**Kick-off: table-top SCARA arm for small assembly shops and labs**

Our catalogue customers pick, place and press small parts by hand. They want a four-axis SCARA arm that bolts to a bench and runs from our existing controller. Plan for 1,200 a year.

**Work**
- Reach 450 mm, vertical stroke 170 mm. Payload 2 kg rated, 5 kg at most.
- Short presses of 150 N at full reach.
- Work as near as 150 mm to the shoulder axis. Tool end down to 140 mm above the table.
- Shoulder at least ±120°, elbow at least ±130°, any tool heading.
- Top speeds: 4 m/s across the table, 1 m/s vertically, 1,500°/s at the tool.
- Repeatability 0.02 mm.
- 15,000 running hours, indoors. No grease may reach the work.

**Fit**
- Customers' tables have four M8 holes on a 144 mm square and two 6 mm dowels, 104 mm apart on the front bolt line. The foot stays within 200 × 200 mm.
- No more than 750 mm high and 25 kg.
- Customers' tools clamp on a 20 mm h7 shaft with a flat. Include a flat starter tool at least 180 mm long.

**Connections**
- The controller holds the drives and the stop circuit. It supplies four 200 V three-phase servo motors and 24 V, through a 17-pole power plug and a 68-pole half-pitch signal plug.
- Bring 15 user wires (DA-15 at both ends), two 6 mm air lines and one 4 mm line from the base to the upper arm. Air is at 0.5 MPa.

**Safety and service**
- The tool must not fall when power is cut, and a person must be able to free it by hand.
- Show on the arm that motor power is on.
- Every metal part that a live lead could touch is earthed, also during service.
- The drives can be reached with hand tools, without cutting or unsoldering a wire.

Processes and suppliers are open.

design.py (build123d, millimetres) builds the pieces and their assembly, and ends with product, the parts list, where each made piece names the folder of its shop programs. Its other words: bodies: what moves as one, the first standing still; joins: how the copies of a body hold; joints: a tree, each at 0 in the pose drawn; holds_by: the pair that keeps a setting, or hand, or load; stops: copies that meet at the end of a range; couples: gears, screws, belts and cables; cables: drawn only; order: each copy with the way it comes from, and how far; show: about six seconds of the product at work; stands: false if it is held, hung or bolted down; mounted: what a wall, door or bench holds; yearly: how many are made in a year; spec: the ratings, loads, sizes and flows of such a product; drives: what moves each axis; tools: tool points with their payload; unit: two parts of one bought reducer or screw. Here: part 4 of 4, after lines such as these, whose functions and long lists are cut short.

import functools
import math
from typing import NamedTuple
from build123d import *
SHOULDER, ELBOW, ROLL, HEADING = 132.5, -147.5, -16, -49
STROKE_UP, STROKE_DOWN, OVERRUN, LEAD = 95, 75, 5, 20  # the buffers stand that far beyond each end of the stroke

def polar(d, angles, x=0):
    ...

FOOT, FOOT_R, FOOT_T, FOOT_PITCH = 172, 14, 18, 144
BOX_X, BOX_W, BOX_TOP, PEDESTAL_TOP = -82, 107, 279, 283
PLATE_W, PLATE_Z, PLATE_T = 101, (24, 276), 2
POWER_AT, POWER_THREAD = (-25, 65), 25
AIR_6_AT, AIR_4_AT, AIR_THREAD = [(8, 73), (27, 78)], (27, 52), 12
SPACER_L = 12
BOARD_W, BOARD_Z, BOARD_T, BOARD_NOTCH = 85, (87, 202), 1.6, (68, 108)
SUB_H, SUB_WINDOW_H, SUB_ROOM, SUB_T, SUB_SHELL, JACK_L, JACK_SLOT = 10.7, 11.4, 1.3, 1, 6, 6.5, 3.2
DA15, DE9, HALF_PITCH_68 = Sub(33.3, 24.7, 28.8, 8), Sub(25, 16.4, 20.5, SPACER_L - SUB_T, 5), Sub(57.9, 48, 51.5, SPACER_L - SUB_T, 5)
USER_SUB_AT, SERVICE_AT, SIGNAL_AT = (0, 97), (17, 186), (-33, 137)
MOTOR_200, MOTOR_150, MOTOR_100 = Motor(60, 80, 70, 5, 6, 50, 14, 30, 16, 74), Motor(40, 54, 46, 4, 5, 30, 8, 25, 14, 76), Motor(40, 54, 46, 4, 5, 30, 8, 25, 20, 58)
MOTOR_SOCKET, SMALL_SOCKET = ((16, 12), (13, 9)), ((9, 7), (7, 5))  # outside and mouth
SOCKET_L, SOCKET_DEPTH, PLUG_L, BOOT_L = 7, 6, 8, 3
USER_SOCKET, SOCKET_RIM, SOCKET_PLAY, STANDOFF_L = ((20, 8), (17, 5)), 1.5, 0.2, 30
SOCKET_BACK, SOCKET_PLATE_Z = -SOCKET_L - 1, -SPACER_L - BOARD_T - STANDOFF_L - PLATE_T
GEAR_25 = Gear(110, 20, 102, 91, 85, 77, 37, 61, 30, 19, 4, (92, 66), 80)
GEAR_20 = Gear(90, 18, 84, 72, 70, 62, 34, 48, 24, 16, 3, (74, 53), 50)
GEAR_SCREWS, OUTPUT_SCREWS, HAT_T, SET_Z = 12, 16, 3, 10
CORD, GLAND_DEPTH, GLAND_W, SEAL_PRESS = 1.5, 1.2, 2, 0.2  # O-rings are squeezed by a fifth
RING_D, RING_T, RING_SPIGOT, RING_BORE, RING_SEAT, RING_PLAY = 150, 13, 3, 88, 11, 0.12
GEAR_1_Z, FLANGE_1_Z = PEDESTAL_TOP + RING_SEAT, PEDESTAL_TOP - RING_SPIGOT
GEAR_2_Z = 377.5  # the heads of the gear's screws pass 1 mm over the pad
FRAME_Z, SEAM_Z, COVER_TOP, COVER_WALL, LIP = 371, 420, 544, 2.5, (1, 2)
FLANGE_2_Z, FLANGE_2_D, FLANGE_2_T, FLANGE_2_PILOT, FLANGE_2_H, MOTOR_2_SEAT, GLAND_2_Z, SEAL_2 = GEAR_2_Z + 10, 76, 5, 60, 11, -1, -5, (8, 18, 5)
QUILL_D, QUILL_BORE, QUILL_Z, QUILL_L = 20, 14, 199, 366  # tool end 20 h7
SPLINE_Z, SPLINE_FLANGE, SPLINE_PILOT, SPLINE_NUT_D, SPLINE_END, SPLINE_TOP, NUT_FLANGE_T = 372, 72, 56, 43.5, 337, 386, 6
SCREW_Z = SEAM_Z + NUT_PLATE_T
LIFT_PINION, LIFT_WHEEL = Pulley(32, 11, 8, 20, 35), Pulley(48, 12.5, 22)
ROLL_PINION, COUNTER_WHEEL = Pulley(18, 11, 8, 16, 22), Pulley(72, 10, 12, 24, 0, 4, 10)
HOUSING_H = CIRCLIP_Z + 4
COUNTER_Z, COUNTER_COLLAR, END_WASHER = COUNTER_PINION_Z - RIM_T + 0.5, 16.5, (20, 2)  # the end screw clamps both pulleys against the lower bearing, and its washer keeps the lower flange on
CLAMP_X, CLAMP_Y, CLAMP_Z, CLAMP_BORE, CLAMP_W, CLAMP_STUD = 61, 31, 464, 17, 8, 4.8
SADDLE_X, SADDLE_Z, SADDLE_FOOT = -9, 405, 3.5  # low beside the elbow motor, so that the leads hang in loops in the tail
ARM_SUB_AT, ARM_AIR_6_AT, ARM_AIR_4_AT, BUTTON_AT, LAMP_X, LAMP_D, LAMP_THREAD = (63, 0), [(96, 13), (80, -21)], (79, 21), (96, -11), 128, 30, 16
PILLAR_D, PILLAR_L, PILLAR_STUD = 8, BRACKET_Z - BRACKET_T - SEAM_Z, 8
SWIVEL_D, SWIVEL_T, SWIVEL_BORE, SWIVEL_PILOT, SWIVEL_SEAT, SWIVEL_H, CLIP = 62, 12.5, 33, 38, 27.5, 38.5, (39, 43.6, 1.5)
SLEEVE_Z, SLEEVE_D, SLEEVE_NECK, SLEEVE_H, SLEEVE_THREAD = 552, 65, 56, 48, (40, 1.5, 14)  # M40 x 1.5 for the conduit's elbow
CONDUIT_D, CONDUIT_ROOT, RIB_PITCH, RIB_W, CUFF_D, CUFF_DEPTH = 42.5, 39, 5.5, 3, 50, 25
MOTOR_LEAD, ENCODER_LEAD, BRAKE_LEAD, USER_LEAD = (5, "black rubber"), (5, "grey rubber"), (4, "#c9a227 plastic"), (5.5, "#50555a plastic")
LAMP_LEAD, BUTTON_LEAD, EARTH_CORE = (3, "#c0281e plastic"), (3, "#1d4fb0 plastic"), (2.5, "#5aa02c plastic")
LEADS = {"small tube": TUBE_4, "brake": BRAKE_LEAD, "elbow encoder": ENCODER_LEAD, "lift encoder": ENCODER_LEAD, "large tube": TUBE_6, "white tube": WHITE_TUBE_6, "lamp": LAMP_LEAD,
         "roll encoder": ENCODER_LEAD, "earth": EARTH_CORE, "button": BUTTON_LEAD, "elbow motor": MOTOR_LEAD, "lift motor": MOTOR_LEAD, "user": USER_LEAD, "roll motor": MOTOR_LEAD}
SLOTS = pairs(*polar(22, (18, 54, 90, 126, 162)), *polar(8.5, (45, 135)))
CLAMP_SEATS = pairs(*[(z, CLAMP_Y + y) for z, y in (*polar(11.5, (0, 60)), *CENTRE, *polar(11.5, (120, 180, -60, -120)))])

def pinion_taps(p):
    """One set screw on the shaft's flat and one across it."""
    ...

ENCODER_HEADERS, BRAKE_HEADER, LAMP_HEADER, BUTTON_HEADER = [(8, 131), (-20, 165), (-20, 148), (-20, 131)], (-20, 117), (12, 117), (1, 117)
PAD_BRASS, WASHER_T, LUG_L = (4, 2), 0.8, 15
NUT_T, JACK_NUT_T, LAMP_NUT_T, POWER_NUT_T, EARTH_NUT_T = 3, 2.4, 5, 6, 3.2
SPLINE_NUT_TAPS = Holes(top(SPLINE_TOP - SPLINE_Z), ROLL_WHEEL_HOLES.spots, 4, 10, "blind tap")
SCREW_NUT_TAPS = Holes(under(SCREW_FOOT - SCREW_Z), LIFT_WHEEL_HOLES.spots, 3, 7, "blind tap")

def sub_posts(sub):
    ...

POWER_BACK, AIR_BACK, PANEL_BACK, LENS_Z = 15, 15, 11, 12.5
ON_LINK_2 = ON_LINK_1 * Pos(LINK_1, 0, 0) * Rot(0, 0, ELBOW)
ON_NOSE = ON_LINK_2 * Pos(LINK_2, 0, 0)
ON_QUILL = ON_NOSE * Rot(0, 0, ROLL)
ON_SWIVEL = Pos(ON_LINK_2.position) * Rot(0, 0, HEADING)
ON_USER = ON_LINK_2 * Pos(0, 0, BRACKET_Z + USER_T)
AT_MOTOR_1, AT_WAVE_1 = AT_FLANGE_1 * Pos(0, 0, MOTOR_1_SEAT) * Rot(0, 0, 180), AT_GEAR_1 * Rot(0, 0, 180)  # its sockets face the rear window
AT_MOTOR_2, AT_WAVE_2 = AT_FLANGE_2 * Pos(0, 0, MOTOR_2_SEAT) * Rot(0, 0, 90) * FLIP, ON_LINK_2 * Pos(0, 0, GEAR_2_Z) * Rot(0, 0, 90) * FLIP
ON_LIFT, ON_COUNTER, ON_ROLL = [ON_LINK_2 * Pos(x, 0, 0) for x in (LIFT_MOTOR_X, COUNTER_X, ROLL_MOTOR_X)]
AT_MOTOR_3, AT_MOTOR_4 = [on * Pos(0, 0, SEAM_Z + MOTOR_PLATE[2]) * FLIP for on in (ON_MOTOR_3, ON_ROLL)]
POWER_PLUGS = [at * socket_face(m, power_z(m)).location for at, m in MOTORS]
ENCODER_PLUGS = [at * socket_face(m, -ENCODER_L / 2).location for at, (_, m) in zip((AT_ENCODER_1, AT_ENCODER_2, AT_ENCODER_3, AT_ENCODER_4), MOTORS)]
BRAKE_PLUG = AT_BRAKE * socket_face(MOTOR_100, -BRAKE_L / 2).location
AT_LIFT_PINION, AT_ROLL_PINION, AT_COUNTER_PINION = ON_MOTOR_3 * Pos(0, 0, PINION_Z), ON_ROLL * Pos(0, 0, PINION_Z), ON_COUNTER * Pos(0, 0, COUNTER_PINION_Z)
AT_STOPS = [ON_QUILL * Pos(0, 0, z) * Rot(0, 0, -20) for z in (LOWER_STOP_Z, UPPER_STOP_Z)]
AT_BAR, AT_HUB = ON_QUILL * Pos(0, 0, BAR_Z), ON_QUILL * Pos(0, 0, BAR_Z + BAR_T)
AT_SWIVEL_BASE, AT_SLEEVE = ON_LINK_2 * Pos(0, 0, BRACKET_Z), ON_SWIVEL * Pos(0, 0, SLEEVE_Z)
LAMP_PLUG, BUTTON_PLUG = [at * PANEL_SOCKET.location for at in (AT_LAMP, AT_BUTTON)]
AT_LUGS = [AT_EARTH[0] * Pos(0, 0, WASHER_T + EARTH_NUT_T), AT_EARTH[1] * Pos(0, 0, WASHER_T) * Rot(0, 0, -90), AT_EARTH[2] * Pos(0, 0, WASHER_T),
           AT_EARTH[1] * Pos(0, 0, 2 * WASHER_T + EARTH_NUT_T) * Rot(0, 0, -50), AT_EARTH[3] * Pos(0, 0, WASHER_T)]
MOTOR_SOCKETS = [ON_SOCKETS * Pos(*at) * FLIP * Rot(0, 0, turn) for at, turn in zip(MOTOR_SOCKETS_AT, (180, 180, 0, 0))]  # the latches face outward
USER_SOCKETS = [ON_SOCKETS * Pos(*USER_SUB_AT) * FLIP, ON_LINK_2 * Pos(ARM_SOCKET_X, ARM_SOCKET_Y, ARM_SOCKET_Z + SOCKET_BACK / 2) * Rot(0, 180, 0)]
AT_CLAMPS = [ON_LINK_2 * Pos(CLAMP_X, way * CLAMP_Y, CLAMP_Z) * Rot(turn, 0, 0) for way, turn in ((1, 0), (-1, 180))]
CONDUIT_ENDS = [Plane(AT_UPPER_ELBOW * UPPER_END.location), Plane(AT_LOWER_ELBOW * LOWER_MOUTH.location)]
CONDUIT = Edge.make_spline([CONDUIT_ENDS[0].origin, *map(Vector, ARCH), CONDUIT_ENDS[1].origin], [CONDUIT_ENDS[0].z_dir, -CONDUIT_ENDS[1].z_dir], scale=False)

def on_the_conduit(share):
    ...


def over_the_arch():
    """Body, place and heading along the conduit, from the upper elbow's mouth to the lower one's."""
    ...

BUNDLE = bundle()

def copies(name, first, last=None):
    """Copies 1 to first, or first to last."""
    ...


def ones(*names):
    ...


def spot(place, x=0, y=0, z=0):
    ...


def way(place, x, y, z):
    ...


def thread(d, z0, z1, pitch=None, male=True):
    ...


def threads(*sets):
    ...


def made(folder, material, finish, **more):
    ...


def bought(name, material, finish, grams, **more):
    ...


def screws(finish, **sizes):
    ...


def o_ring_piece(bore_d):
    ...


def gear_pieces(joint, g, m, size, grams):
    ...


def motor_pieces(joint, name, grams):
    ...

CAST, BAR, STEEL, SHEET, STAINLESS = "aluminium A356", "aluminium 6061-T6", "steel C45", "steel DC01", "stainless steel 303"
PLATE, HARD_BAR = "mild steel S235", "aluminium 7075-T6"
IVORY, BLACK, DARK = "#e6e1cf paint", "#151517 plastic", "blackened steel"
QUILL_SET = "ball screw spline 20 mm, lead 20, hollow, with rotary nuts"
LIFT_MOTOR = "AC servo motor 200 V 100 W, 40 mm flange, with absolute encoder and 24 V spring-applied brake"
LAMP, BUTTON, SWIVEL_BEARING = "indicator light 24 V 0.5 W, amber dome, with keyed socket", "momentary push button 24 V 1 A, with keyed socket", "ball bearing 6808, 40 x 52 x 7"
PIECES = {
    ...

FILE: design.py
    "Shoulder motor flange": made("shoulder_flange", BAR, "aluminium"),
    "Elbow motor flange": made("elbow_flange", BAR, "aluminium"),
    "Swivel base": made("swivel_base", BAR, "aluminium"),
    "Swivel sleeve": made("swivel_sleeve", "PA6", BLACK, threads=[thread(SLEEVE_THREAD[0], SLEEVE_H, SLEEVE_H - SLEEVE_THREAD[2], SLEEVE_THREAD[1], False)]),
    "Nut plate": made("nut_plate", BAR, "aluminium"),
    "Countershaft housing": made("counter_housing", BAR, "aluminium"),
    "Bearing spacer": made("bearing_spacer", BAR, "aluminium"),
    "Countershaft": made("countershaft", STEEL, DARK),
    "Small countershaft pulley": made("counter_pinion", BAR, "aluminium"),
    "Large countershaft pulley": made("counter_wheel", BAR, "aluminium"),
    "Spline nut pulley": made("roll_wheel", BAR, "aluminium"),
    "Screw nut pulley": made("lift_wheel", BAR, "aluminium"),
    "Countershaft pulley flange": made("counter_rim", HARD_BAR, "aluminium"),
    "Stop collar": made("stop_collar", STAINLESS, "stainless steel"),
    "Brass pad": made("brass_pad", "brass C360", "brass"),
    "Pillar": made("pillar", STAINLESS, "stainless steel", threads=[thread(4, -1.5, -PILLAR_STUD)]),
    "Tool hub": made("tool_hub", BAR, "#1c1c20 anodised"),
    "Tool bar": made("tool_bar", BAR, "#1c1c20 anodised"),
    "Bottom cover": made("bottom_cover", SHEET, "zinc steel"),
    "Access plate": made("access_plate", SHEET, IVORY),
    "Connector plate": made("connector_plate", PLATE, "zinc steel"),
    "Socket plate": made("socket_plate", PLATE, "zinc steel"),
    "Motor plate": made("motor_plate", PLATE, "zinc steel"),
    "Duct bracket": made("duct_bracket", PLATE, "zinc steel"),
    "User plate": made("user_plate", "aluminium 5052-H32", "aluminium"),
    "Relay board": made("relay_board", "FR4", "green"),
    **gear_pieces("Shoulder", GEAR_25, MOTOR_200, 25, (140, 370, 590, 210)),
    **gear_pieces("Elbow", GEAR_20, MOTOR_150, 20, (90, 220, 360, 140)),
    **motor_pieces("Shoulder", "AC servo motor 200 V 200 W, 60 mm flange, with absolute encoder", (780, 230, 90)),
    **motor_pieces("Elbow", "AC servo motor 200 V 150 W, 40 mm flange, with absolute encoder", (470, 150, 50)),
    **motor_pieces("Lift", LIFT_MOTOR, (340, 120, 50)),
    **motor_pieces("Roll", "AC servo motor 200 V 100 W, 40 mm flange, with absolute encoder", (340, 110, 50)),
    "Lift brake": bought(LIFT_MOTOR, "steel", DARK, 230),
    "Quill": bought(QUILL_SET, "hardened steel", "steel", 420),
    "Spline nut": bought(QUILL_SET, "hardened steel", "steel", 340, threads=threads(SPLINE_NUT_TAPS)),
    "Spline nut bearing": bought(QUILL_SET, "hardened steel", "steel", 250),
    "Screw nut": bought(QUILL_SET, "hardened steel", "steel", 280, threads=threads(SCREW_NUT_TAPS)),
    "Screw nut bearing": bought(QUILL_SET, "hardened steel", "steel", 190),
    "Lift motor pulley": bought("flanged timing pulley 3GT, 32 teeth, for a 9 mm belt, bore 8", "aluminium", "aluminium", 27, threads=threads(*pinion_taps(LIFT_PINION))),
    "Roll motor pulley": bought("flanged timing pulley 3GT, 18 teeth, for a 9 mm belt, bore 8", "aluminium", "aluminium", 8, threads=threads(*pinion_taps(ROLL_PINION))),
    "Lift belt": bought("timing belt 3GT, 264 long, 9 wide", "rubber CR", "black rubber", 6),
    "First roll belt": bought("timing belt 3GT, 252 long, 9 wide", "rubber CR", "black rubber", 6),
    "Second roll belt": bought("timing belt 3GT, 390 long, 20 wide", "rubber CR", "black rubber", 20),
    "Countershaft outer ring": {"bought": "BEARING 6201"},
    "Countershaft inner ring": {"bought": "BEARING 6201"},
    "Countershaft circlip": bought("circlip DIN 472 32 x 1.2 for a bore", "spring steel", DARK, 2.4, flexible=True),
    "Countershaft end screw": bought("button head screw M4 x 10 with captive washer 20 x 2", "steel", DARK, 6, threads=[thread(4, 0, END_WASHER[1] - 10)]),
    "Slot screw": bought("socket cap screw M4 x 12 with captive washer", "steel", DARK, 2.3, threads=[thread(4, 0, WASHER_T - 12)]),
    "Nut plate dowel": {"bought": "ISO2338 4x16"},
    "Swivel inner ring": bought(SWIVEL_BEARING, "steel", "steel", 12),
    "Swivel outer ring": bought(SWIVEL_BEARING, "steel", "steel", 21),
    "Sleeve screw": bought("button head screw M4 x 6, polyamide", "PA6", BLACK, 0.15, threads=[thread(4, 0, -6)]),  # no metal leads from the bearing to the outside
    "Retaining ring": bought("snap ring SW 40 for a shaft", "spring steel", "steel", 3, flexible=True),
    "Shoulder oil seal": bought("rotary shaft seal 14 x 24 x 5, rubber coated", "rubber NBR", "black rubber", 3),
    "Elbow oil seal": bought("rotary shaft seal 8 x 18 x 5, rubber coated", "rubber NBR", "black rubber", 2),
    "Shoulder flange O-ring": o_ring_piece(RING_BORE - 2 * CORD),
    "Elbow flange O-ring": o_ring_piece(FLANGE_2_PILOT - 2 * CORD),
    "Small key": bought("parallel key DIN 6885 A 3 x 3 x 16", STEEL, "steel", 1.1),
    "Large key": bought("parallel key DIN 6885 A 4 x 4 x 10", STEEL, "steel", 1.2),
    "Buffer": bought("self-adhesive urethane washer 21 x 40 x 5", "TPU", "#c9a227 plastic", 6),
    "Lower conduit elbow": bought("flanged conduit elbow, size 36", "PA6", BLACK, 80),
    "Upper conduit elbow": bought("conduit elbow M40 x 1.5, size 36", "PA6", BLACK, 90, threads=[thread(SLEEVE_THREAD[0], 0, 2 - SLEEVE_THREAD[2], SLEEVE_THREAD[1])]),
    "Motor plug": bought("keyed motor plug with latch, angled, 4 poles, 250 V 9 A", "PA6", "white plastic", 4),
    "Motor socket": bought("snap-in panel socket, 4 poles, 250 V 9 A, each with a key of its own", "PA6", "white plastic", 3),
    "Harness plug": bought("keyed plug with latch, straight, 4 poles, 250 V 9 A", "PA6", "white plastic", 4),
    "Rear user socket": bought("keyed snap-in panel socket, 16 poles, 1 A", "PA6", "white plastic", 3),
    "Arm user socket": bought("keyed socket with push mount, 16 poles, 1 A", "PA6", "white plastic", 3),
    "User plug": bought("keyed plug with latch, straight, 16 poles, 1 A", "PA6", "white plastic", 3),
    "Encoder plug": bought("keyed encoder plug with latch, angled, 12 poles", "PA6", "white plastic", 4),
    "Brake plug": bought("keyed brake plug with latch, angled, 2 poles, 3 A", "PA6", "white plastic", 3),
    "Lamp plug": bought("keyed plug with latch, 2 poles, 1 A", "PA6", "white plastic", 1),
    "Button plug": bought("keyed plug with latch, 2 poles, 1 A", "PA6", "white plastic", 1),
    "Power connector": bought("circular power connector, 17 poles, 250 V 10 A", "PA6", BLACK, 30, threads=[thread(POWER_THREAD, 0, -POWER_BACK, 1.5)]),
    "Power connector nut": bought("lock nut M25 x 1.5", "brass", "nickel", 13, threads=[thread(POWER_THREAD, 0, POWER_NUT_T, 1.5, False)]),
    "Signal connector": bought("half-pitch D connector, 68 poles, upright for a board, with M3 inserts", "steel", "nickel", 22, threads=threads(sub_posts(HALF_PITCH_68))),
    "User connector": bought("D-sub connector DA-15", "steel", "nickel", 10),
    "Service connector": bought("D-sub connector DE-9, upright for a board, with M3 inserts", "steel", "nickel", 7, threads=threads(sub_posts(DE9))),
    "Board jack post": bought("D-sub jack post M3, 4 high, for a connector behind the panel", "brass", "nickel", 1, threads=[thread(3, 0, -JACK_L)]),
    "User jack post": bought("D-sub jack post M3", "brass", "nickel", 1, threads=[thread(3, 0, -JACK_L)]),
    "Jack nut": {"bought": "ISO4032 M3"},
    "Clinch nut": {"bought": "CLINCH M4"},
    "Large air fitting": bought("bulkhead push-in union for 6 mm tube", "PBT-GF30", BLACK, 16, threads=[thread(AIR_THREAD, 0, -AIR_BACK, 1)]),
    "White air fitting": bought("bulkhead push-in union for 6 mm tube, white", "PBT-GF30", "#d9d6cc plastic", 16, threads=[thread(AIR_THREAD, 0, -AIR_BACK, 1)]),
    "Small air fitting": bought("bulkhead push-in union for 4 mm tube", "PBT-GF30", BLACK, 12, threads=[thread(AIR_THREAD, 0, -AIR_BACK, 1)]),
    "Rear panel nut": bought("panel nut M12 x 1", "brass", "nickel", 2, threads=[thread(AIR_THREAD, 0, NUT_T, 1, False)]),
    "Arm panel nut": bought("panel nut M12 x 1", "brass", "nickel", 2, threads=[thread(AIR_THREAD, 0, NUT_T, 1, False)]),
    "Brake button": bought(BUTTON, "PA6", BLACK, 7, threads=[thread(AIR_THREAD, 0, -PANEL_BACK, 1)]),
    "Brake button cap": bought(BUTTON, "PC", "white plastic", 1),
    "Lamp base": bought(LAMP, "PC", "#e4e4e4 plastic", 12, threads=[thread(LAMP_THREAD, 0, -PANEL_BACK, 1)]),
    "Lamp lens": bought(LAMP, "PC", "#e2640e plastic", 4),
    "Lamp nut": bought("panel nut M16 x 1", "brass", "nickel", 3, threads=[thread(LAMP_THREAD, 0, LAMP_NUT_T, 1, False)]),
    "Board spacer": bought("hexagon spacer M3 x 12, tapped through", "brass", "nickel", 2, threads=[thread(3, 0, SPACER_L, male=False)]),
    "Standoff": bought("hexagon standoff M3 x 30, male and female", "brass", "nickel", 6, threads=[thread(3, 0, -6), thread(3, STANDOFF_L, STANDOFF_L - 7, male=False)]),
    "Earth lock washer": bought("toothed lock washer M4", "spring steel", "zinc steel", 0.2),
    "Earth lug": bought("crimp ring terminal M4, 1.5 mm2", "copper", "tin", 1),
    "Earth nut": {"bought": "ISO4032 M4"},
    "Bonding stud": {"bought": "STUD M4x12"},
    "Rear cable grommet": bought("split strain-relief grommet 38 mm for 14 leads", "rubber NBR", "black rubber", 9),
    "Swivel cable grommet": bought("snap-in open grommet 33 mm with a smooth bore, for a 6 mm wall", "PA6", BLACK, 2),
    "Harness clamp": bought("push-mount cable clamp 17 mm, with ratchet lock", "PA6", BLACK, 2),
    "Harness saddle": bought("screw-mount cable clamp 17 mm, with ratchet lock", "PA6", BLACK, 2),
    "Tie base": bought("self-adhesive cable tie base 25 x 25", "PA6", "#ece9df plastic", 2),
    # The screws and set screws in the drives are set with medium threadlocker
    **screws(DARK, Ring_screw="ISO4762 M6x16", Stop_bolt="ISO4762 M8x10", Shoulder_gear_screw="ISO4762 M4x30", Shoulder_flange_screw="ISO4762 M5x16", Shoulder_motor_screw="ISO4762 M5x12",
             Shoulder_output_screw="ISO4762 M4x20", Elbow_output_screw="ISO4762 M3x20", Elbow_gear_screw="ISO4762 M3x25", Elbow_flange_screw="ISO4762 M4x10", Elbow_motor_screw="ISO4762 M4x10",
             Spline_flange_screw="ISO4762 M4x12", Spline_pulley_screw="ISO4762 M4x20", Nut_plate_screw="ISO4762 M4x20", Screw_flange_screw="ISO4762 M4x16", Screw_pulley_screw="ISO4762 M3x12",
             Collar_screw="ISO4762 M4x16", Tool_screw="ISO4762 M4x10", Hub_clamp_screw="ISO4762 M4x25", Small_motor_screw="ISO4762 M4x10", Swivel_screw="ISO4762 M4x10", Plate_screw="ISO4762 M4x8",
             Duct_screw="ISO4762 M4x10", Roof_screw="ISO7380 M4x10", Flat_set_screw="ISO4026 M5x8", Pad_set_screw="ISO4026 M5x6", Hub_set_screw="ISO4026 M5x8",
             Long_pulley_set_screw="ISO4026 M3x5", Short_pulley_set_screw="ISO4026 M3x4"),
    **screws("stainless steel", Bottom_screw="ISO7380 M4x8", Cap_screw="ISO7380 M3x12", Access_screw="ISO7380 M4x8", Bracket_screw="ISO7380 M4x10",
             Cover_screw="ISO7380 M4x8", Earth_stud="ISO7380 M4x12", Earth_screw="ISO7380 M4x10", Saddle_screw="ISO7380 M3x8", User_plate_screw="ISO10642 M3x6", Spacer_screw="ISO7380 M3x6", Board_screw="ISO7380 M3x6"),
}


def wave_parts(joint, k):
    return [*ones(f"{joint} rotor", f"{joint} wave generator"), f"Flat set screw-{k}", f"Brass pad-{k}", f"Pad set screw-{k}"]


BODIES = {
    "base": ["Pedestal-1"],
    "shoulder rotor": wave_parts("Shoulder", 1),
    "link 1": [*ones("First link", "Shoulder circular spline", "Shoulder output O-ring", "Shoulder cap", "Cap screw", "Access plate", "Elbow circular spline", "Elbow output O-ring"), "Stop bolt-3",
               *copies("Shoulder output screw", OUTPUT_SCREWS), *copies("Elbow output screw", OUTPUT_SCREWS), *copies("Access screw", 2)],
    "elbow rotor": wave_parts("Elbow", 2),
    "link 2": [*ones("Arm frame", "Elbow flexspline", "Elbow bearing ring", "Elbow brim O-ring", "Elbow motor flange", "Elbow oil seal", "Elbow flange O-ring", "Elbow stator", "Elbow encoder", "Spline nut bearing", "Nut plate", "Screw nut bearing",
                     "Countershaft housing", "Bearing spacer", "Countershaft circlip", "Lift stator", "Lift brake", "Lift encoder", "Roll stator", "Roll encoder", "Lift belt", "First roll belt", "Second roll belt", "Brake plug",
                     "Duct bracket", "Swivel base", "Swivel cable grommet", "Swivel inner ring", "Retaining ring", "User plate", "Brake button", "Brake button cap", "Button plug", "Arm cover",
                     "Lamp base", "Lamp lens", "Lamp nut", "Lamp plug", "Arm user socket"),
               "User connector-2", "Large air fitting-2", "White air fitting-2", "Small air fitting-2", *copies("User jack post", 3, 4), *copies("Jack nut", 3, 4), *copies("Motor plug", 2, 4), *copies("Encoder plug", 2, 4),
               "Bonding stud-2", "Earth lock washer-3", "Earth lug-3", "Earth nut-4", "User plug-2",
               *[c for name, count in (("Elbow gear screw", GEAR_SCREWS), ("Elbow flange screw", 4), ("Elbow motor screw", 4), ("Spline flange screw", 4), ("Nut plate dowel", 2), ("Nut plate screw", 3), ("Screw flange screw", 4),
                                       ("Countershaft outer ring", 2), ("Motor plate", 2), ("Slot screw", 12), ("Small motor screw", 8), ("Pillar", 4), ("Bracket screw", 4), ("Harness clamp", 2),
                                       ("Swivel screw", 4), ("User plate screw", 3), ("Cover screw", 5), ("Roof screw", 4), ("Arm panel nut", 4), ("Harness saddle", 2), ("Saddle screw", 2), ("Tie base", 2)) for c in copies(name, count)]],
    "spline nut": [*ones("Spline nut", "Spline nut pulley"), *copies("Spline pulley screw", 4)],
    "quill": [*ones("Quill", "Tool hub", "Hub set screw", "Hub clamp screw", "Tool bar"), *copies("Stop collar", 2), *copies("Collar screw", 2), *copies("Buffer", 2), *copies("Tool screw", 2)],
    "screw nut": [*ones("Screw nut", "Screw nut pulley"), *copies("Screw pulley screw", 4)],
    "lift rotor": [*ones("Lift rotor", "Lift motor pulley"), *copies("Long pulley set screw", 2)],
    "countershaft": [*ones("Countershaft", "Large countershaft pulley", "Small countershaft pulley", "Large key", "Small key", "Countershaft end screw"),
                     *copies("Countershaft pulley flange", 2), *copies("Countershaft inner ring", 2)],
    "roll rotor": [*ones("Roll rotor", "Roll motor pulley"), *copies("Short pulley set screw", 2)],
    "swivel": [*ones("Swivel sleeve", "Swivel outer ring", "Upper conduit elbow"), *copies("Sleeve screw", 2)],
}

UP, DOWN, FORE, BACK = [0, 0, 1], [0, 0, -1], [1, 0, 0], [-1, 0, 0]


def joint(name, on, moves, place, z, limits=None, kind="hinge"):
    return {"name": name, "type": kind, "on": on, "moves": moves, "at": spot(place, z=z), "axis": UP, **({"range": limits} if limits else {})}


def put(what, source=UP, travel=40):
    return {"put": what if isinstance(what, list) else [what if what[0] == "@" or what[-1].isdigit() else f"{what}-1"], "from": source, "travel": travel}


def first(*names):
    return {"put": ones(*names)}


def group(name, *steps_):
    return {"group": name, "steps": list(steps_)}


def laid_in(name, how):
    return {"put": [f"{name}-1"], "in_place": how}


def wave_steps(joint_name, k, place):
    return [put(f"{joint_name} wave generator", way(place, 0, 0, 1)), put(f"Flat set screw-{k}", way(place, 1, 0, 0), 15), put(f"Brass pad-{k}", way(place, 0, 1, 0), 15), put(f"Pad set screw-{k}", way(place, 0, 1, 0), 15)]


def set_pinion(name, screw, place):
    return [put(name, DOWN), put(f"{screw}-1", way(place, 1, 0, 0), 15), put(f"{screw}-2", way(place, 0, 1, 0), 15)]


def bearing(k, source):
    return put([f"Countershaft outer ring-{k}", f"Countershaft inner ring-{k}"], source, 55)


ORDER = [
    group("shoulder drive", first("Shoulder motor flange"), put("Shoulder oil seal"), laid_in("Shoulder flange O-ring", "opened"), put(ones("Shoulder stator", "Shoulder rotor", "Shoulder encoder"), DOWN, 50),
          put(copies("Shoulder motor screw", 4), DOWN, 110), *wave_steps("Shoulder", 1, AT_WAVE_1)),
    # Ring, gear and motor are built on the bench, where the output is turned to centre the wave generator before the flange is screwed tight
    group("shoulder unit", first("Shoulder ring"), put("Shoulder brim O-ring"), put(ones("Shoulder flexspline", "Shoulder bearing ring", "Shoulder circular spline")), put(copies("Shoulder gear screw", GEAR_SCREWS)),
          put("@shoulder drive", DOWN, 60), put(copies("Shoulder flange screw", 4), DOWN)),
    first("Pedestal"), put("@shoulder unit", UP, 110), put(copies("Ring screw", 4)), put(copies("Stop bolt", 2)), put(["Motor plug-1", "Encoder plug-1"], BACK, 60),
    put("Shoulder output O-ring"), put("First link", UP, 60), put(copies("Shoulder output screw", OUTPUT_SCREWS)), put("Shoulder cap"), put("Cap screw"), put("Stop bolt-3"),
    group("second link", first("Arm frame"), put("Elbow brim O-ring", DOWN), put(ones("Elbow flexspline", "Elbow bearing ring", "Elbow circular spline"), DOWN), put(copies("Elbow gear screw", GEAR_SCREWS), DOWN),
          put("Elbow output O-ring", DOWN), put(ones("Spline nut bearing", "Spline nut"), DOWN), put(copies("Spline flange screw", 4), DOWN)),
    put("@second link", UP, 60), put(copies("Elbow output screw", OUTPUT_SCREWS), DOWN), put("Access plate", DOWN), put(copies("Access screw", 2), DOWN),
    group("elbow drive", first("Elbow motor flange"), put("Elbow oil seal", DOWN), laid_in("Elbow flange O-ring", "opened"), put(ones("Elbow stator", "Elbow rotor", "Elbow encoder")),
          put(copies("Elbow motor screw", 4), UP, 110), *wave_steps("Elbow", 2, AT_WAVE_2),
          *[put(f"Harness saddle-{k}", way(ON_LINK_2, 0, y, 0), 25) for k, y in ((1, 1), (2, -1))], put(copies("Saddle screw", 2), UP, 110)),
    put("@elbow drive", UP, 90), put(copies("Elbow flange screw", 4), UP, 110),
    put("Spline nut pulley", UP, 50), put(copies("Spline pulley screw", 4), UP, 50), put(copies("Nut plate dowel", 2), UP, 15),
    group("flanged pulley", first("Small countershaft pulley"), put("Countershaft pulley flange-1", DOWN, 5), put("Countershaft pulley flange-2", UP, 5)),
    group("countershaft with bearings", first("Countershaft"), bearing(1, DOWN), put("Bearing spacer"), bearing(2, UP)),  # each is pressed on by its inner ring
    group("countershaft unit", first("Countershaft housing"), put("@countershaft with bearings", UP, 90), put("Countershaft circlip", UP, 10),
          put("Large key", way(ON_COUNTER, 1, 0, 0), 10), put("Large countershaft pulley", DOWN, 50), put("Small key", way(ON_COUNTER, 1, 0, 0), 10), put("@flanged pulley", DOWN), put("Countershaft end screw", DOWN, 15)),
    group("roll drive", {"put": ["Motor plate-2"]}, put(ones("Roll stator", "Roll rotor", "Roll encoder")), put(copies("Small motor screw", 5, 8), UP, 90), *set_pinion("Roll motor pulley", "Short pulley set screw", AT_ROLL_PINION)),
    group("lift drive", first("Motor plate"), put(ones("Lift stator", "Lift rotor", "Lift brake", "Lift encoder")), put(copies("Small motor screw", 4), UP, 120), *set_pinion("Lift motor pulley", "Long pulley set screw", AT_LIFT_PINION),
          laid_in("Lift belt", "threaded")),
    group("screw nut unit", first("Nut plate"), put(ones("Screw nut bearing", "Screw nut")), put(copies("Screw flange screw", 4)), put("Screw nut pulley", DOWN), put(copies("Screw pulley screw", 4), DOWN)),
    # Each belt goes on before its units go in: on the bench, over the open lower ends of the shafts, and it hangs between its small pulley's flanges. The nuts' pulleys have none,
    # and enter the slack loops. Only then is each unit pulled along its slots by a force gauge and screwed down, the countershaft before the roll motor
    group("roll train", {"put": ["@countershaft unit"]}, put("@roll drive", UP, 60), laid_in("First roll belt", "threaded"), laid_in("Second roll belt", "threaded")),
    put("@roll train", UP, 60), put(copies("Slot screw", 9, 12)), put(copies("Slot screw", 5, 8)),
    put("@lift drive", UP, 60), put("@screw nut unit"), put(copies("Nut plate screw", 3)), put(copies("Slot screw", 4)),
    put("Quill", DOWN, 235),  # the two nuts come on mandrels, which the quill pushes out; it is screwed into the upper one
    put("Buffer-2"), put("Stop collar-2"), put("Collar screw-2", way(AT_STOPS[1], 0, 1, 0)),
    put("Buffer-1", DOWN, 50), put("Stop collar-1", DOWN), put("Collar screw-1", way(AT_STOPS[0], 0, 1, 0), 25),
    *[put(plugs, way(at, 1, 0, 0), 15) for plugs, at in ((["Motor plug-2", "Encoder plug-2"], AT_MOTOR_2), (["Motor plug-3", "Encoder plug-3", "Brake plug-1"], AT_MOTOR_3), (["Motor plug-4", "Encoder plug-4"], AT_MOTOR_4))],
    put(copies("Pillar", 4)),
    group("bracket", first("Duct bracket"), put("Bonding stud-2", UP, 15), put("Swivel base"), put(copies("Swivel screw", 4), DOWN), put("Swivel cable grommet", DOWN, 15),
          put(ones("Swivel inner ring", "Swivel outer ring")), put("Retaining ring", UP, 10), put("Swivel sleeve"), *[put(f"Sleeve screw-{k}", way(ON_SWIVEL, x, 0, 0), 15) for k, x in ((1, 1), (2, -1))],
          *[put(f"Harness clamp-{k}", way(at, 0, -1, 0), 10) for k, at in enumerate(AT_CLAMPS, 1)], *[put(name, DOWN, 15) for name in ("Earth lock washer-3", "Earth lug-3", "Earth nut-4")]),
    put("@bracket", UP, 70), put(copies("Bracket screw", 4)),
    group("user panel", first("User plate"), put("User connector-2"), put(copies("User jack post", 3, 4)), put(copies("Jack nut", 3, 4), DOWN),
          put(["Large air fitting-2", "White air fitting-2", "Small air fitting-2"]), put(ones("Brake button", "Brake button cap")), put(copies("Arm panel nut", 4), DOWN),
          put(ones("Lamp base", "Lamp lens")), put("Lamp nut", DOWN)),
    put("@user panel"), put(copies("User plate screw", 3)), put("Arm user socket", way(ON_LINK_2, 0, -1, 0), 10),
    # The harness is made up and tested on the bench. Its plugs are fed one by one through conduit and swivel; then its loops are laid to their marks and clamped
    *[{"put": [name], "path": [way(ON_LINK_2, 0, 0, -drop), way(ON_LINK_2, 0, aside, 0)]} for name, drop, aside in (("Button plug-1", 10, -60), ("Lamp plug-1", 10, 60), ("User plug-2", 35, 30))],
    # The cover carries no wire. On the wired robot it is threaded over the conduit's elbow with the arm stretched, and waits on the conduit during service
    put("Arm cover", UP, 190), put(copies("Cover screw", 5), UP, 20), put(copies("Roof screw", 4)), put("Upper conduit elbow"),
    group("board", first("Relay board"), put(ones("Service connector", "Signal connector"), BACK), put(copies("Board spacer", 4), BACK), put([*copies("Standoff", 2), *copies("Board screw", 3, 4)], FORE)),
    group("sockets", first("Socket plate"), put([*copies("Motor socket", 4), "Rear user socket-1"], BACK, 15)),  # the tails' crimped contacts click into them on the bench
    group("rear panel", first("Connector plate"), put(copies("Clinch nut", 4), FORE), put("Bonding stud-1", BACK),
          put(ones("User connector", "Power connector", "Large air fitting", "White air fitting", "Small air fitting", "Earth stud"), BACK),
          *[put(names, FORE, 15) for names in (copies("Earth lock washer", 2), "Earth nut-1", copies("Earth lug", 2), copies("Earth nut", 2, 3), "Earth lug-4", "Earth nut-5")],
          put(copies("User jack post", 2), BACK), put(["Power connector nut-1", *copies("Rear panel nut", 3), *copies("Jack nut", 2)], FORE),
          put("@board", FORE), put([*copies("Spacer screw", 4), *copies("Board jack post", 4)], BACK), put("Lower conduit elbow", BACK), put(copies("Duct screw", 4), BACK), put("Rear cable grommet", FORE, 15),
          put("@sockets", FORE, 15), put(copies("Board screw", 2), FORE, 15), put([*copies("Harness plug", 4), "User plug-1"], FORE, 15)),
    *[put(name, BACK, 25) for name in ("Earth lock washer-4", "Earth lug-5", "Earth screw")], put("@rear panel", BACK, 70), put(copies("Plate screw", 4), BACK),
    put("Bottom cover", DOWN), put(copies("Bottom screw", 4), DOWN),
    group("tool", first("Tool bar"), put("Tool hub"), put(copies("Tool screw", 2))), put("@tool", DOWN), put("Hub set screw", way(AT_HUB, 0, 1, 0), 20), put("Hub clamp screw", way(AT_HUB, 1, 0, 0), 30),
    *[put(f"Tie base-{k}", way(ON_LINK_2, 0, y, 0), 10) for k, y in ((1, 1), (2, -1))],
]

# Supply, all from the controller's cabinet, which holds the four servo drivers and the two-channel stop circuit:
#   motor power, 200 V three-phase: shoulder 2 A (6 A peak), elbow 1.5 A (4.5), lift and roll 1 A (3) each; power connector, four keyed sockets, 0.5 mm2 motor leads
#   encoders, 5 V 0.6 A, made from the fused 24 V on the relay board and backed by its 3.6 V cell, whose voltage the controller reads;
#     signal connector, relay board, one shielded lead each, with a reset line of its own
#   brake, 24 V 0.25 A from the controller's brake output, which the stop circuit opens in both poles; signal connector, relay board, two-core brake lead;
#     a diode and a 33 V suppressor in series lie across the coil, so that it closes quickly
#   brake button: an input of the controller, which frees the brake only with the motor power off and faults on a stuck button; signal connector, relay board, button lead
#   lamp, 24 V 20 mA from the motor power monitor; signal connector, relay board, lamp lead
#   stop button and guard, at the controller: they cut the motor power and the brake output, so that the brake closes
#   earth: of the power connector's 17 poles, 12 are phases, 4 the earth cores of the motor leads, and 1 goes to the earth stud;
#     from the rear plate's bonding stud, one wire goes to the pedestal's boss and one to the bonding stud in link 2
#   user: 15 wires of 1 A, with a keyed plug behind each DA-15; two 6 mm and one 4 mm tube of 0.59 MPa
BOARD_X = BOX_X + SPACER_L + BOARD_T
POWER_X, AIR_X, SUB_X = [BOX_X - PLATE_T + back for back in (POWER_BACK, AIR_BACK, DA15.back)]
HANDLE, SHORT_HANDLE, HEADER_H = 20, 10, 9  # how far a lead's stiffness carries its heading on, and on a short run; height of a header with its plug
POWER_PINS = [*polar(18, (225, 315, 135, 45)), (0, -9)]  # where the four motors' tails and the earth core leave
# Over both joints' ranges a lead's way through the conduit changes by 49 mm at most. Its loop in link 2's tail, 175 to 225 long, gives and takes that at a radius
# of 7.5 diameters or more (the 6 mm tubes 7). Each loop is for a left lead, and mirrored for its right one
LOOPS = [[(1, 13, 479), (-39, 8, 490), (-76, 3, 483), (-80, 7, 441), (-58, 16, 411)], [(-1, 18, 479), (-26, 61, 482), (-47, 42, 513), (-83, 2, 472), (-77, 25, 411)],
         [(-9, 9, 483), (-55, 11, 485), (-7, 15, 495), (-105, 0, 495), (-82, 23, 400)], [(-17, 14, 478), (-63, 30, 488), (-87, 24, 471), (-87, 13, 418), (-53, 26, 396)],
         [(-29, 7, 493), (-75, 13, 479), (-96, 12, 449), (-90, 11, 412), (-56, 23, 404)], [(-9, 2, 470), (-38, 5, 489), (-58, 3, 497), (-91, -7, 448), (-68, 16, 402)],
         [(-14, 3, 486), (-48, 8, 474), (-55, 6, 511), (-98, -4, 454), (-80, 18, 395)]]


def station(body, at, heading):
    return [body, [round(v, 3) for v in at], [round(v, 4) for v in Vector(heading).normalized()]]


def route(body, place, *points):
    return [station(body, spot(place, *point), way(place, *heading)) for point, heading in points]


def reverse(points):
    return [[body, at, [-v for v in heading]] for body, at, heading in points[::-1]]


def free_run(place, before, pulls, after, handle=HANDLE):
    """A smooth run between two held lengths of a lead, drawn aside toward the pulls."""
    (body, start, leaving), (_, end, arriving) = before[-1], after[0]
    start, end = Vector(start), Vector(end)
    curve = Bezier(start, start + Vector(leaving) * handle, *[Vector(spot(place, *pull)) for pull in pulls], end - Vector(arriving) * handle, end)
    count = math.ceil(curve.length / 12)
    return [*before, *[station(body, curve @ (k / count), curve % (k / count)) for k in range(1, count)], *after]


def cable(kind, points):
    return {"d": kind[0], "finish": kind[1], "through": points}


def into_plug(body, place):
    return route(body, place, ((MOTOR_SOCKET[0][0] / 2 + BOOT_L, 0, PLUG_L / 2), BACK))


def into_straight_plug(body, place):
    return route(body, place, ((0, 0, PLUG_L), DOWN))


def from_plug(place):
    return reverse(into_straight_plug("base", place))


def into_socket(body, place, rim=SOCKET_RIM):
    return route(body, place, ((0, 0, SOCKET_BACK - rim), UP))


def into_lug(body, place):
    return route(body, place, ((LUG_L, 0, 1.75), BACK))


def to_user(at, back):
    return route("link 2", ON_USER, ((*at, -back), UP))


def from_panel(x, at):
    return [station("base", (x, -at[0], at[1]), FORE)]


def from_power(pin):
    return from_panel(POWER_X, [a + b for a, b in zip(POWER_AT, POWER_PINS[pin])])


def from_board(at):
    return [station("base", (BOARD_X + x, *at), FORE) for x in (0, HEADER_H)]


def in_the_base(kind, start, pulls, end, handle=HANDLE):
    return cable(kind, free_run(Location(), start, pulls, end, handle))


def stranded(slot):
    x, y = SLOTS[slot]
    return [station(body, section.from_local_coords((x, y)), -section.z_dir + (section.x_dir * y - section.y_dir * x) * twist) for body, section, twist in BUNDLE[::-1]]

def clamped(slot, x, z):
    up, y = CLAMP_SEATS[slot]
    return route("link 2", ON_LINK_2, *[((x + along, y, z + up), FORE) for along in (-CLAMP_W / 2, CLAMP_W / 2)])


def through_the_arm(name, start, in_base, to_clamp, in_arm, end):
    """From the rear plate up the conduit, down the swivel and round a loop to its saddle. It moves only between the rear grommet and that saddle; one that goes far on passes a clamp too."""
    slot = list(LEADS).index(name)
    points = free_run(Location(), start, in_base, stranded(slot))
    points = free_run(ON_LINK_2, points, [(x, y * (-1) ** slot, z) for x, y, z in LOOPS[slot // 2]], clamped(slot, SADDLE_X, SADDLE_Z))
    if to_clamp:
        points = free_run(ON_LINK_2, points, to_clamp, clamped(slot, CLAMP_X, CLAMP_Z), SHORT_HANDLE)
    return cable(LEADS[name], free_run(ON_LINK_2, points, in_arm, end, SHORT_HANDLE))


def conduit():
    """Corrugated polyamide conduit: its root, and a ring for each rib."""
    stations = [station(*at) for at in over_the_arch()]
    cuffs = [station(body, mouth.origin - mouth.z_dir * CUFF_DEPTH, heading) for mouth, (body, _, heading) in zip(CONDUIT_ENDS, (stations[0], stations[-1]))]
    count = round(CONDUIT.length / RIB_PITCH)
    ribs = [on_the_conduit((k + 0.5) / count) for k in range(count)]
    return [cable((CONDUIT_ROOT, BLACK), [cuffs[0], *stations, cuffs[1]]),
            *[cable((CONDUIT_D - 0.1, BLACK), [station(body, at + heading * x, heading) for x in (-RIB_W / 2, RIB_W / 2)]) for body, at, heading in ribs]]


CABLES = [
    *conduit(),
    # The connectors' tails
    *[in_the_base(MOTOR_LEAD, from_power(pin), [], into_socket("base", socket), SHORT_HANDLE) for pin, socket in enumerate(MOTOR_SOCKETS)],
    in_the_base(EARTH_CORE, from_power(4), [(-47, 13, 49), (-63, 1, 39)], into_lug("base", AT_LUGS[0]), SHORT_HANDLE),
    cable(USER_LEAD, from_panel(SUB_X, USER_SUB_AT) + into_socket("base", USER_SOCKETS[0])),
    cable(USER_LEAD, free_run(ON_LINK_2, reverse(to_user(ARM_SUB_AT, DA15.back)), [(59, 6, 504), (48, 31, 521)], into_socket("link 2", USER_SOCKETS[1], 0), SHORT_HANDLE)),
    # These three have a loop, so that the rear plate can be laid aside with the pedestal still earthed
    in_the_base(MOTOR_LEAD, from_plug(MOTOR_SOCKETS[0]), [(68, 7, 73), (60, -71, 142), (-14, -91, 212)], into_plug("base", POWER_PLUGS[0])),
    in_the_base(ENCODER_LEAD, from_board(ENCODER_HEADERS[0]), [(63, -19, 131), (69, -79, 164), (-13, -96, 197)], into_plug("base", ENCODER_PLUGS[0])),
    in_the_base(EARTH_CORE, reverse(into_lug("base", AT_LUGS[1])), [(-71, 8, 92), (28, 18, 66), (95, -54, 3), (39, -76, -20), (-65, -35, 34)], into_lug("base", AT_LUGS[4]), SHORT_HANDLE),
    # The harness
    through_the_arm("elbow motor", from_plug(MOTOR_SOCKETS[1]), [(15, 8, 89), (-3, 9, 123), (-30, 22, 167), (-33, 22, 210)],
                    None, [(26, 26, 405), (25, 12, 418), (16, 17, 436), (32, 8, 425), (36, 26, 446)], into_plug("link 2", POWER_PLUGS[1])),
    through_the_arm("lift motor", from_plug(MOTOR_SOCKETS[2]), [(23, 9, 88), (12, -31, 118), (-11, -50, 170), (-28, -29, 219)],
                    [(19, -27, 415), (17, -22, 438), (22, -21, 462)], [(82, -26, 474), (94, -17, 481), (118, -27, 475)], into_plug("link 2", POWER_PLUGS[2])),
    through_the_arm("roll motor", from_plug(MOTOR_SOCKETS[3]), [(25, -8, 95), (16, -61, 150), (-5, -72, 209), (-20, -24, 238)],
                    None, [(39, -24, 408), (-7, -10, 475), (71, -31, 407), (83, -46, 464)], into_plug("link 2", POWER_PLUGS[3])),
    through_the_arm("elbow encoder", from_board(ENCODER_HEADERS[1]), [(-25, -1, 172), (-35, 20, 181), (-49, 21, 199)],
                    None, [(16, 33, 413), (31, 20, 435), (65, 14, 461), (22, 25, 476)], into_plug("link 2", ENCODER_PLUGS[1])),
    through_the_arm("lift encoder", from_board(ENCODER_HEADERS[2]), [(-31, -22, 167), (-36, -22, 186), (-48, -17, 207)],
                    [(24, -34, 415), (13, -19, 446), (20, -29, 466)], [(87, -33, 473), (89, -32, 494), (112, -33, 519)], into_plug("link 2", ENCODER_PLUGS[2])),
    through_the_arm("roll encoder", from_board(ENCODER_HEADERS[3]), [(-4, -33, 153), (-7, -44, 188), (-42, -31, 222)],
                    None, [(27, -40, 408), (20, -52, 444), (-10, -4, 452), (11, -17, 471), (75, -60, 491)], into_plug("link 2", ENCODER_PLUGS[3])),
    through_the_arm("brake", from_board(BRAKE_HEADER), [(-23, -19, 135), (-28, -19, 162), (-42, -13, 196)],
                    [(19, -30, 420), (9, -20, 445), (16, -23, 468)], [(83, -29, 478), (96, -5, 490), (117, -23, 494)], into_plug("link 2", BRAKE_PLUG)),
    through_the_arm("lamp", from_board(LAMP_HEADER), [(-18, 27, 139), (-18, 41, 177), (-35, 31, 215)],
                    [(14, 40, 410), (17, 47, 427), (21, 48, 444), (32, 40, 456)], [(100, 28, 466), (122, 8, 482)], into_straight_plug("link 2", LAMP_PLUG)),
    through_the_arm("button", from_board(BUTTON_HEADER), [(-22, 21, 140), (-23, 33, 180), (-35, 17, 221)],
                    [(25, -24, 409), (29, -21, 425), (23, -34, 448)], [(102, -40, 467), (99, -23, 490)], into_straight_plug("link 2", BUTTON_PLUG)),
    through_the_arm("earth", reverse(into_lug("base", AT_LUGS[3])), [(-66, -15, 103), (-50, -6, 144), (-39, -1, 184), (-43, 4, 218)],
                    [(33, 24, 411), (29, 27, 410), (17, 34, 430), (25, 36, 454)], [(111, 31, 463), (139, 34, 489), (144, 38, 519)], into_lug("link 2", AT_LUGS[2])),
    through_the_arm("user", from_plug(USER_SOCKETS[0]), [(20, 9, 118), (3, 35, 145), (-24, 46, 179), (-31, 23, 216)],
                    None, [(54, 32, 399), (16, -29, 429), (5, 17, 471), (40, 41, 433)], into_straight_plug("link 2", USER_SOCKETS[1])),
    through_the_arm("large tube", from_panel(AIR_X, AIR_6_AT[0]), [(-1, -10, 72), (9, 20, 98), (-12, 42, 153), (-36, 27, 212)],
                    [(31, 37, 405), (32, 10, 438), (10, 6, 431), (4, 34, 469)], [(92, 28, 469), (98, 17, 490)], to_user(ARM_AIR_6_AT[0], AIR_BACK)),
    through_the_arm("white tube", from_panel(AIR_X, AIR_6_AT[1]), [(-6, -37, 69), (-3, -48, 100), (-26, -46, 161), (-43, -25, 217)],
                    [(27, -30, 411), (19, -24, 432), (24, -28, 459)], [(93, -32, 469), (100, -28, 487), (85, -21, 502)], to_user(ARM_AIR_6_AT[1], AIR_BACK)),
    through_the_arm("small tube", from_panel(AIR_X, AIR_4_AT), [(-6, -23, 74), (5, 1, 106), (-20, 17, 141), (-45, 12, 188)],
                    [(22, 26, 418), (7, 15, 451), (6, 32, 470)], [(88, 29, 479), (85, 23, 496)], to_user(ARM_AIR_4_AT, AIR_BACK)),
]


def stroke(shoulder, elbow, lift, roll, seconds):
    """A move to these angles from the stretched arm; the swivel is drawn round by the conduit."""
    return {"move": {"shoulder": shoulder - SHOULDER, "elbow": elbow - ELBOW, "lift": lift, "roll": roll, "swivel": ELBOW - elbow}, "seconds": seconds}


product = {
    "name": "Four-axis SCARA robot, 450 mm reach",
    "yearly": 1200,
    "pieces": PIECES,
    "bodies": BODIES,
    "joins": [
        *[[f"{axis} oil seal-1", f"{axis} motor flange-1", "press"] for axis in ("Shoulder", "Elbow")],
        *[[nut, "Connector plate-1", "press"] for nut in copies("Clinch nut", 4)],
        ["Bonding stud-1", "Connector plate-1", "press"], ["Bonding stud-2", "Duct bracket-1", "press"],
        *[[dowel_pin, "Arm frame-1", "press"] for dowel_pin in copies("Nut plate dowel", 2)],
        *[[clamp, "Duct bracket-1", "snap"] for clamp in copies("Harness clamp", 2)],
        ["Countershaft circlip-1", "Countershaft housing-1", "snap"],
        *[[f"Countershaft inner ring-{k}", "Countershaft-1", "press"] for k in (1, 2)],
        ["Swivel inner ring-1", "Swivel base-1", "press"], ["Retaining ring-1", "Swivel base-1", "snap"],
        ["Rear cable grommet-1", "Connector plate-1", "press"], ["Swivel cable grommet-1", "Swivel base-1", "snap"],
        *[[rim, "Small countershaft pulley-1", "press"] for rim in copies("Countershaft pulley flange", 2)],
        *[[f"Stop collar-{k}", "Quill-1", "clamp"] for k in (1, 2)], ["Tool hub-1", "Quill-1", "clamp"],
        *[[f"Buffer-{k}", f"Stop collar-{k}", "glue"] for k in (1, 2)],
        *[[f"{plug_name}-{k}", f"{axis} {part}-1", "snap"] for k, axis in enumerate(("Shoulder", "Elbow", "Lift", "Roll"), 1) for plug_name, part in (("Motor plug", "stator"), ("Encoder plug", "encoder"))],
        *[[socket, "Socket plate-1", "snap"] for socket in (*copies("Motor socket", 4), "Rear user socket-1")], ["Arm user socket-1", "Duct bracket-1", "snap"],
        *[[f"Harness plug-{k}", f"Motor socket-{k}", "snap"] for k in range(1, 5)], ["User plug-1", "Rear user socket-1", "snap"], ["User plug-2", "Arm user socket-1", "snap"],
        *[[base, "Arm frame-1", "glue"] for base in copies("Tie base", 2)],
        ["Brake plug-1", "Lift brake-1", "snap"], ["Lamp plug-1", "Lamp base-1", "snap"], ["Button plug-1", "Brake button-1", "snap"],
    ],
    "joints": [
        joint("shoulder", "base", "link 1", Location(), GEAR_1_Z + 10, [-2 * SHOULDER, 0]),
        joint("shoulder rotor", "base", "shoulder rotor", AT_MOTOR_1, 0),
        joint("elbow", "link 1", "link 2", ON_LINK_2, GEAR_2_Z - 10, [0, -2 * ELBOW]),
        joint("elbow rotor", "link 2", "elbow rotor", AT_MOTOR_2, 0),
        joint("roll", "link 2", "spline nut", ON_NOSE, SPLINE_Z - 6, [-360 - ROLL, 360 - ROLL]),
        joint("lift", "spline nut", "quill", ON_NOSE, SPLINE_Z - 6, [-STROKE_DOWN, STROKE_UP], "slide"),
        joint("screw nut", "link 2", "screw nut", ON_NOSE, SCREW_Z + 7),
        joint("lift rotor", "link 2", "lift rotor", AT_MOTOR_3, 0),
        joint("countershaft", "link 2", "countershaft", ON_COUNTER, SEAM_Z + HOUSING_H / 2),
        joint("roll rotor", "link 2", "roll rotor", AT_MOTOR_4, 0),
        {**joint("swivel", "link 2", "swivel", AT_SWIVEL_BASE, SWIVEL_SEAT + 3, [2 * ELBOW - 10, 10]), "holds_by": "load"},  # the conduit draws it round and ends its travel
    ],
    "stops": [{"joint": "lift", "at": STROKE_UP + OVERRUN, "between": ["Buffer-1", "Spline nut-1"]}, {"joint": "lift", "at": -STROKE_DOWN - OVERRUN, "between": ["Buffer-2", "Screw nut-1"]}],
    "couples": [
        {"follows": "shoulder rotor", "drive": "shoulder", "ratio": GEAR_25.ratio + 1, "between": ["Shoulder wave generator-1", "Shoulder circular spline-1"], "unit": True},
        {"follows": "elbow rotor", "drive": "elbow", "ratio": -GEAR_20.ratio - 1, "between": ["Elbow wave generator-1", "Elbow circular spline-1"], "unit": True},
        # The screw nut also turns once with each turn of the roll, which the controller adds to the lift motor's move
        {"follows": "screw nut", "drive": "lift", "ratio": -360 / LEAD, "between": ["Screw nut-1", "Quill-1"], "unit": True},
        {"follows": "lift rotor", "drive": "screw nut", "between": ["Lift motor pulley-1", "Screw nut pulley-1"], "belt": "Lift belt-1"},
        {"follows": "countershaft", "drive": "roll", "between": ["Small countershaft pulley-1", "Spline nut pulley-1"], "belt": "Second roll belt-1"},
        {"follows": "roll rotor", "drive": "countershaft", "between": ["Roll motor pulley-1", "Large countershaft pulley-1"], "belt": "First roll belt-1"},
    ],
    "drives": [
        {"joint": "shoulder", "by": ones("Shoulder stator", "Shoulder rotor"), "rated": 39, "peak": 116, "speed": 370, "brake": False},  # 0.64 N m x 81 x 0.75
        {"joint": "elbow", "by": ones("Elbow stator", "Elbow rotor"), "rated": 18, "peak": 55, "speed": 480, "brake": False},  # 0.48 N m x 51 x 0.75
        {"joint": "lift", "by": ones("Lift stator", "Lift rotor"), "rated": 135, "peak": 400, "speed": 1100, "brake": True, "with": "roll"},  # 0.32 N m x 1.5, lead 20, x 0.9
        {"joint": "roll", "by": ones("Roll stator", "Roll rotor"), "rated": 3.4, "peak": 10, "speed": 1870, "brake": False},  # 0.32 N m x 11.4 x 0.93
    ],
    "tools": [{"on": "Quill-1", "at": spot(ON_QUILL, z=QUILL_Z), "payload_kg": 5}],
    "cables": CABLES,
    "order": ORDER,
    "show": [stroke(110, -110, 90, 0, 1.0), stroke(110, -110, -65, 0, 0.6), stroke(110, -110, 90, 0, 0.6), stroke(70, -35, 90, 180, 1.2), stroke(70, -35, -65, 180, 0.6), stroke(70, -35, 90, 180, 0.6),
             stroke(110, -110, 90, 0, 1.0), stroke(SHOULDER, ELBOW, 0, 0, 0.8)],
    "stands": False,
    "mounted": ["Pedestal-1"],
    "spec": {
        "grams": 20200,
        "mates": [["Pedestal-1", f"holes {FOOT_PITCH}"]],
        "loads": [{"on": "Quill-1", "newtons": 150, "way": UP, "at": spot(ON_QUILL, z=QUILL_Z)}],  # pressing with the tool
    },
}
